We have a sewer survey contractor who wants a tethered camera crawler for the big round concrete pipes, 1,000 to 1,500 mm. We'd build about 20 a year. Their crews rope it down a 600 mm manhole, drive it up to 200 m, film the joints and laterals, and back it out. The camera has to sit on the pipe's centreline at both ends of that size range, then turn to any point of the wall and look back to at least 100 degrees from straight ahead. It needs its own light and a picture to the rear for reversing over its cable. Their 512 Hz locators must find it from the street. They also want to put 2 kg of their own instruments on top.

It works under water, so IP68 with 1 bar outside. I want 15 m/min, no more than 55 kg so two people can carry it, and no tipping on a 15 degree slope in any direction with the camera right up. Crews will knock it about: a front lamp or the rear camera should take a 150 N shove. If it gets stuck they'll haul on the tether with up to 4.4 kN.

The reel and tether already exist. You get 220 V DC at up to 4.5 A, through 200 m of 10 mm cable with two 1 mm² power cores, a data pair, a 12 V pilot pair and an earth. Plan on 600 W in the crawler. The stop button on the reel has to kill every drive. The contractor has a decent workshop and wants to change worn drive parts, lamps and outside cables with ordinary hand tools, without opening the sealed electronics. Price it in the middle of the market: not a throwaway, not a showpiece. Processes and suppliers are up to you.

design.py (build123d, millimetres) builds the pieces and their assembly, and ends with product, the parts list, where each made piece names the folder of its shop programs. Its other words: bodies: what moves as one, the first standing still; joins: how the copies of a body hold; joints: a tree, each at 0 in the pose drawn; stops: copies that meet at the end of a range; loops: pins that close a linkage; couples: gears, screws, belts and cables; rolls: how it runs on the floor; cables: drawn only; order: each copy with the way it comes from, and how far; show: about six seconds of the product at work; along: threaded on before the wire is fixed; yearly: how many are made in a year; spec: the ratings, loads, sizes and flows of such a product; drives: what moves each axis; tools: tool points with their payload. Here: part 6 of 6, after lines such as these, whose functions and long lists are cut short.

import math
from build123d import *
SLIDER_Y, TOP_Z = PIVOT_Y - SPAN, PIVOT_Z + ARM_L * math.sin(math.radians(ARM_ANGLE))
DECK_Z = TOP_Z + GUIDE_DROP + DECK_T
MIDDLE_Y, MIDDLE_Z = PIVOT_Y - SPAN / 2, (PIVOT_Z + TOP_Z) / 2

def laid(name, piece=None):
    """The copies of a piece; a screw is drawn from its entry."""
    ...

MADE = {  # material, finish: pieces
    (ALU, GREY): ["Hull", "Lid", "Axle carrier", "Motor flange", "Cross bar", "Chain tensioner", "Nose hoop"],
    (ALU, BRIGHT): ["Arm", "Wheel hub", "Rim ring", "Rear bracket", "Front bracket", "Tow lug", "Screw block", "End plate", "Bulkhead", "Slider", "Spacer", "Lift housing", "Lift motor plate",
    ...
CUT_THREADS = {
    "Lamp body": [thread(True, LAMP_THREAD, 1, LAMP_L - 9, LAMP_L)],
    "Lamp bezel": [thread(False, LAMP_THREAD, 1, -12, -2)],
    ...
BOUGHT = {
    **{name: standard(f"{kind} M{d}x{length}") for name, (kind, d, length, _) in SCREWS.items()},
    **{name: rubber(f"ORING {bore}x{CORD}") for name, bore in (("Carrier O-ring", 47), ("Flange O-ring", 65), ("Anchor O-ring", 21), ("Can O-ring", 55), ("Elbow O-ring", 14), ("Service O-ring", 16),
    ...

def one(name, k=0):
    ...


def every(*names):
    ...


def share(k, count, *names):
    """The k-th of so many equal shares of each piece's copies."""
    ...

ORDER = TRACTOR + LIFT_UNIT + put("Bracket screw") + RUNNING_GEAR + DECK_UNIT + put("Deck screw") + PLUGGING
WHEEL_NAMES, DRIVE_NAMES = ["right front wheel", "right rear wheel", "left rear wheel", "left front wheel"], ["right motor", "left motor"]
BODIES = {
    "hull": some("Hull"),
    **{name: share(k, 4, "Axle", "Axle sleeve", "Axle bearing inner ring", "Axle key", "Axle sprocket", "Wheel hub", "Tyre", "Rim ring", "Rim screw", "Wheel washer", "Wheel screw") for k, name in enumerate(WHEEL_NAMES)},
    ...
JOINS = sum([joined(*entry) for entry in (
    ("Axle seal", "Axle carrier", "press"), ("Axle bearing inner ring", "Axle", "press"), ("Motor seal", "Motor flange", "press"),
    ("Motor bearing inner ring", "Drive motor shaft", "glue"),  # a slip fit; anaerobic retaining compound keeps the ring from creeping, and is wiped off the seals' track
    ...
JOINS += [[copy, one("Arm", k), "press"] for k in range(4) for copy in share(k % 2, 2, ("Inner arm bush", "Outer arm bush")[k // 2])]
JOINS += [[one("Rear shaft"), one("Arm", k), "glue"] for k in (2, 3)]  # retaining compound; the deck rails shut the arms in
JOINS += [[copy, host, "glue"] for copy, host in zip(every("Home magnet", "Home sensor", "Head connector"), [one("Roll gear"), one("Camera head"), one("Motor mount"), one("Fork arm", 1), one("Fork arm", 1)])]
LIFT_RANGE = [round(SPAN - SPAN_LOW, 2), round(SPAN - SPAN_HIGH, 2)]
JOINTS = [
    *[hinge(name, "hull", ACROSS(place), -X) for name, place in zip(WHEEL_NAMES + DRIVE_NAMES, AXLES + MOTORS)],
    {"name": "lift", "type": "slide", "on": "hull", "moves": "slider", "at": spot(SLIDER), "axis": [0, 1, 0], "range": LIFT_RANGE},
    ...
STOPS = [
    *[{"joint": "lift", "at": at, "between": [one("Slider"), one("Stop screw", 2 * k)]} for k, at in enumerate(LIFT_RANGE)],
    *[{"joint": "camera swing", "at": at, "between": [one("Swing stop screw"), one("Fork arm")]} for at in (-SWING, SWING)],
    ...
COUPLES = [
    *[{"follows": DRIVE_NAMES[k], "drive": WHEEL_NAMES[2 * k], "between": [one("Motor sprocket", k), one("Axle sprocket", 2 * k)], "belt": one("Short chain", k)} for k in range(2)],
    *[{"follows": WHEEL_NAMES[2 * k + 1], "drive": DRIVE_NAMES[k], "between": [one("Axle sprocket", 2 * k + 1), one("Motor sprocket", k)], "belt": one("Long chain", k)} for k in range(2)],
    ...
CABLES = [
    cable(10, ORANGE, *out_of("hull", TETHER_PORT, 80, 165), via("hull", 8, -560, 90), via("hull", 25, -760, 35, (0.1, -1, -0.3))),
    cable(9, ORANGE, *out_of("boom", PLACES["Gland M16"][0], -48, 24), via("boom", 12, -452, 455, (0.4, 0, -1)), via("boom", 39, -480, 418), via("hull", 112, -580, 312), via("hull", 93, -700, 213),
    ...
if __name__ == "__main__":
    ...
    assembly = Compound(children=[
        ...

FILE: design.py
        *laid("Lid screw"),  # Lid screw
        *laid("Tray screw"),  # Tray screw
        *laid("Board screw"),  # Board screw
        *laid("Converter screw"),  # Converter screw
        *laid("Fuse screw"),  # Fuse screw
        *laid("Module screw"),  # Module screw
        *laid("Earth screw"),  # Earth screw
        *laid("Hoop set screw"),  # Hoop set screw
        *laid("Loop socket screw"),  # Loop socket screw
        *laid("Flange screw"),  # Flange screw
        *laid("Gearbox screw"),  # Gearbox screw
        *laid("Sprocket set screw"),  # Sprocket set screw
        *laid("Rim screw"),  # Rim screw
        *laid("Wheel screw"),  # Wheel screw
        *laid("Bridge screw"),  # Bridge screw
        *laid("Tensioner screw"),  # Tensioner screw
        *laid("Guard screw"),  # Guard screw
        *laid("Anchor screw"),  # Anchor screw
        *laid("Bracket screw"),  # Bracket screw
        *laid("Bar stud"),  # Bar stud
        *laid("Bulkhead screw"),  # Bulkhead screw
        *laid("Lug screw"),  # Lug screw
        *laid("Block screw"),  # Block screw
        *laid("End plate screw"),  # End plate screw
        *laid("Strip screw"),  # Strip screw
        *laid("Lead nut screw"),  # Lead nut screw
        *laid("Pin lock screw"),  # Pin lock screw
        *laid("Pivot screw"),  # Pivot screw
        *laid("Stop screw"),  # Stop screw
        *laid("Deck screw"),  # Deck screw
        *laid("Housing screw"),  # Housing screw
        *laid("Lift plate screw"),  # Lift plate screw
        *laid("Lift motor screw"),  # Lift motor screw
        *laid("Coupling set screw"),  # Coupling set screw
        *laid("Can screw"),  # Can screw
        *laid("Foot screw"),  # Foot screw
        *laid("Yoke screw"),  # Yoke screw
        *laid("Block cover screw"),  # Block cover screw
        *laid("Elbow screw"),  # Elbow screw
        *laid("Service screw"),  # Service screw
        *laid("Rack screw"),  # Rack screw
        *laid("Roll housing screw"),  # Roll housing screw
        *laid("Gear set screw"),  # Gear set screw
        *laid("Pinion set screw"),  # Pinion set screw
        *laid("Mount screw"),  # Mount screw
        *laid("Roll motor screw"),  # Roll motor screw
        *laid("Slip ring screw"),  # Slip ring screw
        *laid("Fork set screw"),  # Fork set screw
        *laid("Fork screw"),  # Fork screw
        *laid("Cover screw"),  # Cover screw
        *laid("Swing motor screw"),  # Swing motor screw
        *laid("Swing stop screw"),  # Swing stop screw
        *laid("Face screw"),  # Face screw
        *laid("Zoom screw"),  # Zoom screw
        *laid("Clip screw"),  # Clip screw
        *laid("Knuckle set screw"),  # Knuckle set screw
        *laid("Knuckle clamp screw"),  # Knuckle clamp screw
        *laid("Neck screw"),  # Neck screw
        *laid("Hinge screw"),  # Hinge screw
        *laid("Heel screw"),  # Heel screw
        *laid("Leaf set screw"),  # Leaf set screw
        *laid("Leaf screw"),  # Leaf screw
        *laid("Cradle screw"),  # Cradle screw
        *laid("Cradle set screw"),  # Cradle set screw
        *laid("Rear cap screw"),  # Rear cap screw
        *laid("Rear lamp screw"),  # Rear lamp screw
    ])

product = {
    "name": "Tethered sewer inspection crawler with scissor lift",
    "yearly": 20,
    "pieces": {**{name: {"folder": name.lower().replace(" ", "_"), "material": material, "finish": finish, **({"threads": CUT_THREADS[name]} if name in CUT_THREADS else {})}
                  for (material, finish), names in MADE.items() for name in names}, **BOUGHT},
    "bodies": BODIES,
    "joins": JOINS,
    "joints": JOINTS,
    "stops": STOPS,
    "loops": [{"between": ["outer arms", "inner arms"], "at": [0, MIDDLE_Y, MIDDLE_Z], "axis": [1, 0, 0]},
              {"between": ["deck", "outer arms"], "type": "slot", "along": [0, 1, 0], "at": [0, SLIDER_Y, TOP_Z], "axis": [1, 0, 0]}],
    "couples": COUPLES,
    "rolls": {"along": [0, 1, 0], "wheels": [[name, one("Tyre", k)] for k, name in enumerate(WHEEL_NAMES)]},
    "drives": [
        # 18 N m at 36 rpm through 19 to 25 teeth: 17.2 m/min; the drivers brake by shorting the motors
        *[{"joint": WHEEL_NAMES[2 * k], "by": share(k, 2, "Drive motor", "Drive motor shaft"), "rated": 22, "peak": 33, "speed": 164} for k in range(2)],
        # 2.7 N m at 110 rpm on a lead of 4, at 35 per cent; the screw locks itself
        {"joint": "lift", "by": every("Lift motor", "Lift motor shaft"), "rated": 1480, "peak": 2200, "speed": 7.3},
        # 0.9 N m at 20 rpm through 18 to 54 teeth, and 0.5 N m at 15 rpm through 12 to 30
        {"joint": "camera roll", "by": every("Roll motor", "Roll motor shaft"), "rated": 2.4, "peak": 5, "speed": 40},
        {"joint": "camera swing", "by": every("Swing motor", "Swing motor shaft"), "rated": 1.1, "peak": 1.7, "speed": 36},
    ],
    "tools": [{"on": one("Deck"), "at": [0, 0, DECK_Z], "payload_kg": 2}],
    "cables": CABLES,
    "order": ORDER,
    "show": [
        {"move": {"lift": LIFT_RANGE[0] + 2}, "seconds": 1},
        {"light": True, "seconds": 0.3},
        {"move": {"roll": 400}, "seconds": 1.5},
        {"move": {"lift": LIFT_RANGE[1] - 10}, "seconds": 1.8},
        {"move": {"camera swing": 90}, "seconds": 0.8},
        {"move": {"camera roll": 360}, "seconds": 1.8},
        {"move": {"camera swing": 0, "lift": 0, "roll": 0}, "seconds": 1.5},
    ],
    "spec": {"grams": 48000, "volts": 220, "watts": 600, "ip": 68, "loads": [
        {"on": one("Tether anchor"), "newtons": 4400, "way": [0, -1, 0]},
        {"on": one("Rear cradle"), "newtons": 150, "way": [0, 0, -1]},  # a hand on the boom
        {"on": one("Lamp body"), "newtons": 150, "way": [0, -1, 0]},  # a lamp meets an obstacle
        {"in": one("Hull"), "bar": 1},  # the water presses from outside
    ]},
}
